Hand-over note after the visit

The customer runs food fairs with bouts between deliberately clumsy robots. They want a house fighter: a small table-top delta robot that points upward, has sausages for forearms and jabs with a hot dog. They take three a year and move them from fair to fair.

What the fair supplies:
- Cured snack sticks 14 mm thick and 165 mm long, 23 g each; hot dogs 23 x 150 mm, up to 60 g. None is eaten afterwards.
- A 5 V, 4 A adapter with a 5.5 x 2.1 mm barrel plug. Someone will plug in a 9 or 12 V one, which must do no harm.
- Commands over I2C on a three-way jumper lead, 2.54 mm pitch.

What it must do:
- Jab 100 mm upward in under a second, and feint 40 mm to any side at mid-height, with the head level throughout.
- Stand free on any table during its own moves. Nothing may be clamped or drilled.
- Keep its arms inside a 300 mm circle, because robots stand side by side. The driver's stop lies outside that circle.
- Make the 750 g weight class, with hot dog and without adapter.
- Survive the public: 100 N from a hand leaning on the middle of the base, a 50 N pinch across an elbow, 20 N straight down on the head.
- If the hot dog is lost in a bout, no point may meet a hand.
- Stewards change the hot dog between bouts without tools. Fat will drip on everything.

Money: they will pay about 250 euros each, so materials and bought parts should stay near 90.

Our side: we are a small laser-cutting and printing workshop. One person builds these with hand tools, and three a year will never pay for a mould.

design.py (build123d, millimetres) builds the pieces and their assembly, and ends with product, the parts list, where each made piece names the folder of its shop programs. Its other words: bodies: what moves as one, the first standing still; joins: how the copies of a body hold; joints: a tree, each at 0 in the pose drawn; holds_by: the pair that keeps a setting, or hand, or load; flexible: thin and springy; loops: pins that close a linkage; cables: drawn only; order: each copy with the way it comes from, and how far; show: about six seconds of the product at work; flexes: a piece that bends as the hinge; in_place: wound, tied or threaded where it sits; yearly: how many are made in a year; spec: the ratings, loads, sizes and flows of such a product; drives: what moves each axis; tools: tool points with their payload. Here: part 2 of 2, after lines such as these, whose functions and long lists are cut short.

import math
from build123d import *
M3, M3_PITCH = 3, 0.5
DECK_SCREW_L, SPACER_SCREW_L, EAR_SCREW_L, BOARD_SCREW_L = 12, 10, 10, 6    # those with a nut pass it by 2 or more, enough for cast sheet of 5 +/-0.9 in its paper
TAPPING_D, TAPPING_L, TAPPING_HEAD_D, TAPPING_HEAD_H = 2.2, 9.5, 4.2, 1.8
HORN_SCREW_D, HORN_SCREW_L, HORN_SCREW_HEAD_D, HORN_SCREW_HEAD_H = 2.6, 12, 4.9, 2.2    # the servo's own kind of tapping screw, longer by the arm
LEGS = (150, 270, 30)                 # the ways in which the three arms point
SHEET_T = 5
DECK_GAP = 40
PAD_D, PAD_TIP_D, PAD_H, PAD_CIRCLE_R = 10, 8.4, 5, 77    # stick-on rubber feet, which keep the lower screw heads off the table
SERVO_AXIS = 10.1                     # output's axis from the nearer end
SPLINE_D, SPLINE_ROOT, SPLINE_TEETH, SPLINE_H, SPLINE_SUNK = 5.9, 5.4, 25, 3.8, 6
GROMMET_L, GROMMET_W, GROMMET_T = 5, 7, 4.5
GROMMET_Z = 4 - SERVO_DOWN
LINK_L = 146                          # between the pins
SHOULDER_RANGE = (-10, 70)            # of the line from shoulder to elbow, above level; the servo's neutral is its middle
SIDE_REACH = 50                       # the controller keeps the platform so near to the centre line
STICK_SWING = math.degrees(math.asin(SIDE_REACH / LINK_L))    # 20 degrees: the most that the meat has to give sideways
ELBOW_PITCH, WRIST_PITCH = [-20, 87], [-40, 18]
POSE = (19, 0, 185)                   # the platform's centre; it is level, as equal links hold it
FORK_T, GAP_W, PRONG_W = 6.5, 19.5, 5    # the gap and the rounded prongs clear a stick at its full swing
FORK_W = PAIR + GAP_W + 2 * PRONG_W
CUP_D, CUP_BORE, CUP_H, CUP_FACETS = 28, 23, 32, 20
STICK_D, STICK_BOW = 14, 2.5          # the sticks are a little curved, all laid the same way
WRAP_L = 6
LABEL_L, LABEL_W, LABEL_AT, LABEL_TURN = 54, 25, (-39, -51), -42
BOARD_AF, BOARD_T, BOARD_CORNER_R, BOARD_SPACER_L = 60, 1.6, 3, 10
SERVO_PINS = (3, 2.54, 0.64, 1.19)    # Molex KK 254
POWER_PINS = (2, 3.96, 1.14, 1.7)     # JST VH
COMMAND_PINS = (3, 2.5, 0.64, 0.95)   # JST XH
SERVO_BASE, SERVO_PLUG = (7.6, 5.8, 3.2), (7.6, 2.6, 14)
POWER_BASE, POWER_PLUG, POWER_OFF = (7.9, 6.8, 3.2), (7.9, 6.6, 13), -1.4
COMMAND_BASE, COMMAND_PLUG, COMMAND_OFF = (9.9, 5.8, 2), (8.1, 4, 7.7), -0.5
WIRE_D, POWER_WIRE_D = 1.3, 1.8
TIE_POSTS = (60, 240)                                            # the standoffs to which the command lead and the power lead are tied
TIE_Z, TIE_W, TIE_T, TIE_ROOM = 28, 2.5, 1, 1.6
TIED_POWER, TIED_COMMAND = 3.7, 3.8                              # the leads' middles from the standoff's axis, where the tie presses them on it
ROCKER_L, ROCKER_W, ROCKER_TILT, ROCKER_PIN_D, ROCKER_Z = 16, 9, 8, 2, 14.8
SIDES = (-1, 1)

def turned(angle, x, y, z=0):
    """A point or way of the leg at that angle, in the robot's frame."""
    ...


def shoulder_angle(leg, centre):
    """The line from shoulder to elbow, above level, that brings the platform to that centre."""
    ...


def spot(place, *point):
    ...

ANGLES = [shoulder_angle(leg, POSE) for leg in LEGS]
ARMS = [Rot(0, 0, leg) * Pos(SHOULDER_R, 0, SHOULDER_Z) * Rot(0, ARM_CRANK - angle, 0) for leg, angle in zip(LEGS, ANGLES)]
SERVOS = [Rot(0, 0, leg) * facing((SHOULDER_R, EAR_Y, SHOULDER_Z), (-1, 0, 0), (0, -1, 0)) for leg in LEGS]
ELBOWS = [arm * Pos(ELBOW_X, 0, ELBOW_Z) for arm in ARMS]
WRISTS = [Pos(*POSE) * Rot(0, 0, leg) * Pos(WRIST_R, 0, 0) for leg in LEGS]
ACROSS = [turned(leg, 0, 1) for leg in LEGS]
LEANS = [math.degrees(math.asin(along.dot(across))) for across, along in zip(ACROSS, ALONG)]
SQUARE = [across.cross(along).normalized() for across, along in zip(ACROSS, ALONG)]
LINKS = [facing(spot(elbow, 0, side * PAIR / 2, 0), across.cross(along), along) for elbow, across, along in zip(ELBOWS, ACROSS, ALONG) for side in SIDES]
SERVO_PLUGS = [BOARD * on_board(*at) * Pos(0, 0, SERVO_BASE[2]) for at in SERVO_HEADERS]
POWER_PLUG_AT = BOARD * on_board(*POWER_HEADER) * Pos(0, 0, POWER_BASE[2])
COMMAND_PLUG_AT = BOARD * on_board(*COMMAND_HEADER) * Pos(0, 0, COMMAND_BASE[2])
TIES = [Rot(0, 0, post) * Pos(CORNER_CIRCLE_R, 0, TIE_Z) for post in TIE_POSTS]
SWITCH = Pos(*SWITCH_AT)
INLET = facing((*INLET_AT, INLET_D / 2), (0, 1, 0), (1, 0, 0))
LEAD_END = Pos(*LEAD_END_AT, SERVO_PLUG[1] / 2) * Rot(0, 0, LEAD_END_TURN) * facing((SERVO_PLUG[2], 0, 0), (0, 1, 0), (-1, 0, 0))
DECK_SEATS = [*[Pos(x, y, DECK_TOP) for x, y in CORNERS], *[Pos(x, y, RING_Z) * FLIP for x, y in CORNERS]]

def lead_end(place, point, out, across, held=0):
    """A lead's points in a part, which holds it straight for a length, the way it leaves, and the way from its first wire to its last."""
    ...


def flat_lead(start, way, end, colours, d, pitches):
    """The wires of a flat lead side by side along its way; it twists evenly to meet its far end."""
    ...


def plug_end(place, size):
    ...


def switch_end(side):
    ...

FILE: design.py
def tied_lead(start, ways, end, colours, d, pitches, tie, off):
    """A flat lead that runs down a standoff on its way, flat under the cable tie."""
    above, below = [lead_end(tie, (-off, 0, side * TIE_W), (0, 0, side), (0, 1, 0)) for side in (1, -1)]
    inner, outer = flat_lead(start, ways[0], above, colours, d, (pitches[0], d)), flat_lead(below, ways[1], end, colours, d, (d, pitches[1]))
    return [{**first, "through": first["through"] + second["through"]} for first, second in zip(inner, outer)]


SERVO_LEAD_WAYS = (    # through the centre hole, over the board, round a bight of spare lead and up into the plug
    [(-35, -24, 65), (-23, -15, 63), (-10, -7, 60), (-4, -3.5, 53), (4, -4, 45), (26, -6, 44), (54, -16, 37), (71, -31, 30), (68, -46, 26), (56, -48, 21), (44, -24, 15), (30, -9, 13)],
    [(42, -13, 68), (39, -3, 89), (34, 0, 118), (20, 0, 130), (2, 0, 127), (-10, 0, 113), (-13.5, 0, 96), (-10, 0, 73), (-4, 0.5, 56), (4, 0.5, 45), (26, 0, 44), (42, 0, 37), (43, 0, 21), (31, 0, 13)],
    [(-5.5, 41, 65), (-4, 28, 64), (-0.5, 12, 61), (2, 5.5, 53), (9, 5, 45), (30, 6, 44), (50, -6, 44), (60, -40, 38), (62, -54, 28), (58, -64, 21), (48, -68, 15), (35, -62, 14), (36, -40, 13), (50, -12, 12), (46, 7, 12), (31, 9, 13)],
)
COMMAND_LEAD_WAYS = ([(-7, -29, 20), (-7, -38, 31), (-6, -30, 43), (0, -13, 44), (3, -5.5, 53), (13, -4, 64), (28, -2, 74), (35, 3, 96), (28, 5, 115), (13, 5, 122), (-1, 5, 117), (-10, 5, 100), (-9, 5, 74),
                      (-4.5, 4, 57), (-4, 6, 48), (-4, 15, 45), (-2, 33, 43), (18, 52, 42), (35, 62, 40)],
                     [(34, 69, 15), (19, 82, 12), (-5, 93, 4), (-8, 115, 2), (-7, 134, 1.5)])
POWER_LEAD_WAYS = ([(-13, 17, 12), (-24, -2, 13), (-27, -35, 24), (-31, -55, 39), (-37, -65, 42)],
                   [(-45, -69, 16), (-57, -70, 12), (-74, -92, 4), (-100, -122, 2), (-132, -142, 2), (-142, -159, 5), (-135, -169, 8)])
POWER_COLOURS = ("#c8281c plastic", "black plastic")


def copies(piece, *numbers):
    return [f"{piece}-{n}" for n in numbers]


def tape(width):
    return {"bought": f"cloth gaffer tape, fluorescent yellow, torn to {width} wide", "material": "fabric", "finish": "#dcf22c fabric"}


def female_m3(start, end):
    return {"male": False, "d": M3, "pitch": M3_PITCH, "from": [0, 0, start], "to": [0, 0, end]}


def step(names, way, travel=30):
    return {"put": names, "from": way, "travel": travel}


# the screws that each kind of washer lies under, in its order
SCREWS_ON = {"Washer": copies("Deck screw", *range(1, 13)),
             "Wave washer": [*copies("Deck screw", *range(13, 19)), *copies("Short deck screw", 1, 2, 3), *copies("Ear screw", *range(1, 7)), *copies("Board screw", 1, 2, 3)],
             "Horn washer": copies("Horn screw", 1, 2, 3)}
WASHERS = {screw: f"{washer}-{n}" for washer, screws in SCREWS_ON.items() for n, screw in enumerate(screws, 1)}


def screw_steps(screw, numbers, way, travel=30):
    """Each screw takes its washer first, and goes in with it."""
    return [s for n in numbers for s in (
        {"group": f"{screw.lower()} {n}", "steps": [{"put": [f"{screw}-{n}"]}, step([WASHERS[f"{screw}-{n}"]], -Vector(way), 15)]},
        step([f"@{screw.lower()} {n}"], way, travel))]


def within_reach(centre):
    """The shoulders' ranges are coupled, as on every delta. The controller takes a place for the platform, never a shoulder's angle; it refuses a place that fails
    this rule, and moves all three servos together along a straight line at 3 m/s2 at most."""
    return math.hypot(*centre[:2]) <= SIDE_REACH and all(SHOULDER_RANGE[0] <= shoulder_angle(leg, centre) <= SHOULDER_RANGE[1] for leg in LEGS)


def reach_to(*centre):
    assert within_reach(centre), "the controller refuses this place"
    return {f"shoulder {k + 1}": round(shoulder_angle(leg, centre) - ANGLES[k], 1) for k, leg in enumerate(LEGS)}


def servo_steps(k):
    n, pair, back = k + 1, (2 * k + 1, 2 * k + 2), ACROSS[k]
    return [{"group": f"servo {n}", "steps": [
                {"put": [f"Servo case-{n}", f"Servo output-{n}"]},
                *[s for i, out in zip(pair, SIDES) for s in (
                    {"group": f"bracket {i}", "steps": [{"put": [f"Servo bracket-{i}"]}, step([f"Nut-{i}"], back, 10), step([f"Nut-{i + 6}"], ABOVE, 20)]},
                    step([f"@bracket {i}"], turned(LEGS[k], out, 0), 20))],
                *screw_steps("Ear screw", pair, -back)]},
            step([f"@servo {n}"], ABOVE),
            *screw_steps("Deck screw", [len(DECK_SEATS) + i for i in pair], BELOW)]


def arm_steps(k):
    n, back = k + 1, ACROSS[k]
    return [{"group": f"arm {n}", "steps": [
                {"put": [f"Upper arm-{n}"]},
                step([f"Servo horn-{n}"], back),
                step([f"Horn tip screw-{n}"], -back),
                {"put": [f"Arm stripe-{n}"], "in_place": "wound"}]},
            {"put": [f"@arm {n}"], "path": [-back * 4, Vector(0, 0, 60)]},
            *screw_steps("Horn screw", [n], -back, 15)]


ABOVE, BELOW = [0, 0, 1], [0, 0, -1]
STALL, SERVO_SPEED = 0.54, 300        # N m and degrees a second at 5 V: a strong plastic-geared servo of this size; a third of stall is its steady torque
SERVO = f"hobby servo, standard size, plastic gears, moulded {SPLINE_TEETH}-tooth spline with a plain hole, {STALL} N m and 1 A stalled at 5 V"
SOCKETS = {"Servo": "Molex KK 254 pin header, 3 pins, friction wall, 4 A", "Power": "JST VH pin header B2P-VH, 2 pins, 10 A", "Command": "JST XH pin header B3B-XH-A, 3 pins, 3 A"}
HEADER_PINS = [*copies("Servo header pin", *range(1, 10)), *copies("Power header pin", 1, 2), *copies("Command header pin", 1, 2, 3)]
PLUG_OF_PIN = [*copies("Servo plug", 1, 1, 1, 2, 2, 2, 3, 3, 3), *copies("Power plug", 1, 1), *copies("Command plug", 1, 1, 1)]
MASKED_ACRYLIC = "#dcbd8e paper"    # clear acrylic with its brown masking paper left on
SWINGS = [[round(lean + side * STICK_SWING, 1) for side in SIDES] for lean in LEANS]
STOP_SWITCH = {"bought": "in-line cord switch, 3 A 250 V / 6 A 125 V, flat cord", "material": "PC", "finish": "black plastic"}

product = {
    "name": "Sausage-armed delta robot",
    "yearly": 3,
    "pieces": {
        "Top deck": {"folder": "top_deck", "material": "acrylic", "finish": MASKED_ACRYLIC},
        "Lower ring": {"folder": "lower_ring", "material": "acrylic", "finish": MASKED_ACRYLIC},
        "Servo bracket": {"folder": "servo_bracket", "material": "PLA", "finish": "#a8d848 plastic"},
        "Upper arm": {"folder": "upper_arm", "material": "PLA", "finish": "black plastic"},
        "Platform": {"folder": "platform", "material": "PLA", "finish": "black plastic"},
        "Joint pin": {"folder": "joint_pin", "material": "bamboo", "finish": "bamboo"},
        "Controller board": {"folder": "controller_board", "material": "FR4", "finish": "black plastic"},
        "Servo case": {"bought": SERVO, "material": "PA6-GF30", "finish": "black plastic", "grams": 39.7},
        "Servo output": {"bought": SERVO, "material": "PA6-GF30", "finish": "black plastic", "grams": 0.3},
        "Servo horn": {"bought": "servo horn, one arm, 25 teeth", "material": "PA6", "finish": "black plastic", "grams": 0.7},
        "Sausage link": {"bought": f"cured snack stick {STICK_D} x 165, pierced by hand", "material": "cured sausage, soft as rubber", "finish": "#84201e plastic", "grams": 23},
        "Hot dog": {"bought": "hot dog 23 x 150", "material": "cooked sausage, soft as rubber", "finish": "#c8622e plastic", "grams": 58},
        "Tip wrap": {**tape(WRAP_L), "grams": 0.05},
        "Arm stripe": {**tape(10), "grams": 0.3},
        "Edge tape": {**tape(SHEET_T), "grams": 0.2},
        "Name label": {**tape(LABEL_W), "grams": 0.3},
        "Deck standoff": {"bought": "hexagon standoff M3 x 40, female-female, 5.5 across flats, nylon", "material": "PA6", "finish": "black plastic", "grams": 1.1, "threads": [female_m3(0, 8), female_m3(DECK_GAP, DECK_GAP - 8)]},
        "Board spacer": {"bought": "hexagon standoff M3 x 10, female-female, 5.5 across flats, brass", "material": "brass", "finish": "brass", "grams": 1.76, "threads": [female_m3(end, BOARD_SPACER_L / 2) for end in (0, BOARD_SPACER_L)]},
        "Deck screw": {"bought": f"ISO4762 M3x{DECK_SCREW_L}", "finish": "blackened steel"},
        "Short deck screw": {"bought": f"ISO4762 M3x{SPACER_SCREW_L}", "finish": "blackened steel"},
        "Ear screw": {"bought": f"ISO7045 M3x{EAR_SCREW_L}", "finish": "blackened steel"},
        "Horn screw": {"bought": f"TAPPING {HORN_SCREW_D}x{HORN_SCREW_L}", "finish": "blackened steel"},
        "Board screw": {"bought": f"ISO7045 M3x{BOARD_SCREW_L}"},
        "Horn tip screw": {"bought": f"TAPPING {TAPPING_D}x{TAPPING_L}"},
        "Nut": {"bought": "ISO4032 M3", "finish": "blackened steel"},
        "Washer": {"bought": "ISO7089 M3"},
        "Wave washer": {"bought": "DIN137 M3"},
        "Horn washer": {"bought": "DIN137 M2.5"},
        **{f"{kind} header": {"bought": name, "material": "PA6", "finish": "white plastic", "grams": 0.3} for kind, name in SOCKETS.items()},
        **{f"{kind} header pin": {"bought": name, "material": "brass", "finish": "tin"} for kind, name in SOCKETS.items()},
        "Servo plug": {"bought": "servo plug, 3 contacts at 2.54, 3 A", "material": "PA6", "finish": "black plastic", "grams": 0.5},
        "Power plug": {"bought": "JST VH plug VHR-2N, 2 contacts, 10 A", "material": "PA6", "finish": "white plastic", "grams": 0.7},
        "Command plug": {"bought": "JST XH plug XHP-3, 3 contacts, 3 A", "material": "PA6", "finish": "white plastic", "grams": 0.3},
        "Command lead end": {"bought": "jumper plug, 3 contacts at 2.54", "material": "PA6", "finish": "black plastic", "grams": 0.5},
        "Power inlet": {"bought": "in-line DC power jack 5.5 x 2.1, 5 V supply inlet, 5 A", "material": "PVC", "finish": "black plastic", "grams": 5},
        "Stop switch base": {**STOP_SWITCH, "grams": 6.5},
        "Stop switch cover": {**STOP_SWITCH, "grams": 4},
        "Stop switch rocker": {**STOP_SWITCH, "finish": "#c8281c plastic", "grams": 1.4},
        "Rubber foot": {"bought": f"FOOT {PAD_D}x{PAD_H}"},
        "Cable tie": {"bought": "cable tie 2.5 x 100, nylon, 80 N", "material": "PA6", "finish": "black plastic", "grams": 0.3, "flexible": True},
    },
    "bodies": {
        "base": ["Top deck-1"],
        **{f"arm {n}": [f"{piece}-{n}" for piece in ("Upper arm", "Servo output", "Servo horn", "Horn screw", "Horn washer", "Horn tip screw", "Arm stripe")] + copies("Tip wrap", 2 * n - 1, 2 * n) for n in (1, 2, 3)},
        # each pin is gripped by its two sausages and turns with them in the prongs
        **{f"elbow pin {n}": [f"Joint pin-{n}"] for n in (1, 2, 3)},
        **{f"wrist pin {n}": [f"Joint pin-{n + 3}"] for n in (1, 2, 3)},
        **{f"link {n}": [f"Sausage link-{n}"] for n in range(1, 7)},
        "platform": ["Platform-1", "Hot dog-1", *copies("Tip wrap", *range(7, 13))],
        "rocker": ["Stop switch rocker-1"],
    },
    "joins": [
        # glue is the tape's and the feet's own adhesive; the masking paper is peeled off under the feet
        *[[f"Rubber foot-{n}", "Lower ring-1", "glue"] for n in range(1, 7)],
        *[[f"Edge tape-{n}", "Top deck-1", "glue"] for n in (1, 2, 3)],
        ["Name label-1", "Top deck-1", "glue"],
        *[[f"Arm stripe-{n}", f"Upper arm-{n}", "glue"] for n in (1, 2, 3)],
        *[[f"Tip wrap-{n}", f"Upper arm-{(n + 1) // 2}" if n < 7 else "Platform-1", "glue"] for n in range(1, 13)],
        *[[f"Nut-{k + 1}", f"Servo bracket-{k % 6 + 1}", "press"] for k in range(12)],
        # press is the grip of pierced meat: on the elbow pins, alike on the wrist pins, and on the cup's ribs
        *[[f"Sausage link-{k + 1}", f"Joint pin-{1 + k // 2}", "press"] for k in range(6)],
        ["Hot dog-1", "Platform-1", "press"],
        *[[pin, "Controller board-1", "solder"] for pin in HEADER_PINS],
        # press is the grip of the plugs' sprung contacts, which pull off by hand
        *[[plug, pin, "press"] for plug, pin in zip(PLUG_OF_PIN, HEADER_PINS)],
        *[[f"Cable tie-{n}", f"Deck standoff-{post // 60 + 1}", "clamp"] for n, post in enumerate(TIE_POSTS, 1)],
    ],
    "joints": [
        *[{"name": f"shoulder {k + 1}", "type": "hinge", "on": "base", "moves": f"arm {k + 1}", "at": ARMS[k].position, "axis": -ACROSS[k], "range": [round(end - ANGLES[k], 1) for end in SHOULDER_RANGE]} for k in range(3)],
        # elbows and wrists are alike: the pin pitches in its prongs, and the meat gives sideways on it. They have no stops: their ranges are what the linkage asks within the controller's reach
        *[{"name": f"elbow {k + 1}", "type": "hinge", "on": f"arm {k + 1}", "moves": f"elbow pin {k + 1}", "at": ELBOWS[k].position, "axis": ACROSS[k], "range": ELBOW_PITCH} for k in range(3)],
        *[{"name": f"wrist swing {k + 1}", "type": "hinge", "on": f"link {2 * k + 1}", "moves": f"wrist pin {k + 1}", "at": spot(LINKS[2 * k], 0, 0, LINK_L), "axis": -SQUARE[k], "range": SWINGS[k], "flexes": f"Sausage link-{2 * k + 1}"} for k in range(3)],
        *[{"name": f"elbow swing {k + 1}", "type": "hinge", "on": f"elbow pin {k // 2 + 1}", "moves": f"link {k + 1}", "at": LINKS[k].position, "axis": SQUARE[k // 2], "range": SWINGS[k // 2], "flexes": f"Sausage link-{k + 1}"} for k in range(6)],
        {"name": "wrist 1", "type": "hinge", "on": "wrist pin 1", "moves": "platform", "at": WRISTS[0].position, "axis": ACROSS[0], "range": WRIST_PITCH},
        {"name": "stop switch", "type": "hinge", "on": "base", "moves": "rocker", "at": spot(SWITCH, 0, 0, ROCKER_Z), "axis": [0, 1, 0], "range": [0, 2 * ROCKER_TILT], "holds_by": ["Stop switch rocker-1", "Stop switch cover-1"]},
    ],
    # the other two wrist pins turn in the platform's prongs, and the second sausage of each pair gives on its wrist pin as the first does
    "loops": [*[{"between": [f"wrist pin {k + 1}", "platform"], "at": spot(WRISTS[k], 0, side * (FORK_W - PRONG_W) / 2, 0), "axis": ACROSS[k]} for k in (1, 2) for side in SIDES],
              *[{"between": [f"link {2 * k + 2}", f"wrist pin {k + 1}"], "at": spot(LINKS[2 * k + 1], 0, 0, LINK_L), "axis": SQUARE[k], "flexes": f"Sausage link-{2 * k + 2}"} for k in range(3)]],
    "drives": [{"joint": f"shoulder {n}", "by": [f"Servo case-{n}", f"Servo output-{n}"], "rated": round(STALL / 3, 2), "peak": STALL, "speed": SERVO_SPEED, "brake": False} for n in (1, 2, 3)],
    "tools": [{"on": "Platform-1", "at": Vector(POSE) + Vector(0, 0, FORK_T / 2 + CUP_H), "payload_kg": 0.06}],
    # Supply: 5 V, 4 A from an outside adapter, through the in-line socket, the stop switch (in the red wire) and the power lead to J1. The switch cuts drives and logic alike.
    #   On the board it passes a resettable fuse (holds 2 A, trips at 3.5) and a FET that blocks a reversed plug, to the 680 uF reservoir.
    # Servo rail: 5 V, 1.1 A at steady torque and 3 A at peak, behind a second FET. That is off until the ATtiny1614 closes it, and a zener holds it off from 6.2 V up (5.6 to 6.5), so that
    #   a 9 or 12 V adapter does no harm. Each servo (1 A stalled, its own bridge driver and potentiometer) hangs on J2, J3 or J4 by its lead, from pin 1: brown ground, red 5 V,
    #   orange pulses of 1 to 2 ms at 50 Hz. A shunt in each ground lets the ATtiny read that servo's current: over 0.7 A for a second is a stall, and it cuts the rail.
    # Logic rail: 3.3 V, 20 mA, from a 16 V regulator behind a diode. Command lead at J5, from pin 1: black ground, red SDA, white SCL. There are no brakes, fans or other sensors:
    #   without power the platform sinks until the sausages lie on the servos.
    "cables": [
        *[wire for servo, way, plug in zip(SERVOS, SERVO_LEAD_WAYS, SERVO_PLUGS)
          for wire in flat_lead(lead_end(servo, (SERVO_AXIS + GROMMET_L, 0, GROMMET_Z), (1, 0, 0), (0, -1, 0)), way, plug_end(plug, SERVO_PLUG), ("#5a3018 plastic", "#c8281c plastic", "#f08020 plastic"), WIRE_D, (WIRE_D, SERVO_PINS[1]))],
        *tied_lead(plug_end(COMMAND_PLUG_AT, COMMAND_PLUG), COMMAND_LEAD_WAYS, plug_end(LEAD_END, SERVO_PLUG), ("black plastic", "#c8281c plastic", "white plastic"), WIRE_D, (COMMAND_PINS[1], SERVO_PINS[1]), TIES[0], TIED_COMMAND),
        *tied_lead(plug_end(POWER_PLUG_AT, POWER_PLUG), POWER_LEAD_WAYS, switch_end(-1), POWER_COLOURS, POWER_WIRE_D, (POWER_PINS[1], POWER_WIRE_D), TIES[1], TIED_POWER),
        *flat_lead(switch_end(1), [], lead_end(INLET, (0, 0, 0), (0, 0, -1), (1, 0, 0)), POWER_COLOURS, POWER_WIRE_D, (POWER_WIRE_D, POWER_WIRE_D)),
    ],
    "order": [
        {"put": ["Top deck-1"]},
        {"put": copies("Edge tape", 1, 2, 3), "in_place": "wound"},    # laid along the edge and round two corners
        step(["Name label-1"], ABOVE),
        *[s for k in range(3) for s in servo_steps(k)],
        step(copies("Board spacer", 1, 2, 3), BELOW),
        *screw_steps("Short deck screw", (1, 2, 3), ABOVE),
        # the leads go through the centre hole before the board is hung under it
        {"group": "controller", "steps": [{"put": ["Controller board-1"]}, step([*copies("Servo header", 1, 2, 3), "Power header-1", "Command header-1", *HEADER_PINS], BELOW)]},
        step(["@controller"], BELOW),
        *screw_steps("Board screw", (1, 2, 3), BELOW),
        step([*copies("Servo plug", 1, 2, 3), "Power plug-1", "Command plug-1"], BELOW),
        step(copies("Deck standoff", *range(1, 7)), BELOW),
        *screw_steps("Deck screw", range(1, 7), ABOVE),
        step(["Lower ring-1"], BELOW),
        *screw_steps("Deck screw", range(7, 13), BELOW),
        step(copies("Rubber foot", *range(1, 7)), BELOW),
        {"put": copies("Cable tie", 1, 2), "in_place": "tied"},
        step(["Stop switch base-1", "Stop switch cover-1", "Stop switch rocker-1"], ABOVE),
        step(["Power inlet-1", "Command lead end-1"], ABOVE),
        *[s for k in range(3) for s in arm_steps(k)],
        *[s for k in range(3) for s in (step(copies("Sausage link", 2 * k + 1, 2 * k + 2), ABOVE), step([f"Joint pin-{k + 1}"], ACROSS[k], 60))],
        step(["Platform-1"], ABOVE),
        *[step([f"Joint pin-{k + 4}"], ACROSS[k], 60) for k in range(3)],
        {"put": copies("Tip wrap", *range(1, 13)), "in_place": "wound"},
        step(["Hot dog-1"], ABOVE, 50),
    ],
    "show": [{"move": reach_to(*centre), "seconds": seconds} for centre, seconds in (
        ((0, 0, 167), 0.8), ((0, 0, 267), 0.7), ((0, 0, 207), 0.6), ((-35, 0, 207), 0.7), ((0, 35, 207), 0.7), ((35, 0, 207), 0.7), ((24, -25, 242), 0.6), (POSE, 1))],
    "spec": {"grams": 600, "volts": 5, "watts": 15,    # the mass is an estimate, with the hot dog and without the adapter
             # a stalled servo; a jab with all three stalled; a hand's pinch on an outer prong; a hand leaning on the deck
             "loads": [{"joint": "shoulder 1", "newton_metres": STALL},
                       {"on": "Platform-1", "newtons": 20, "way": BELOW},
                       {"on": "Upper arm-2", "newtons": 50, "way": ACROSS[1], "at": spot(ELBOWS[1], 0, -FORK_W / 2, 0)},
                       {"on": "Top deck-1", "newtons": 100, "way": BELOW}]},
}
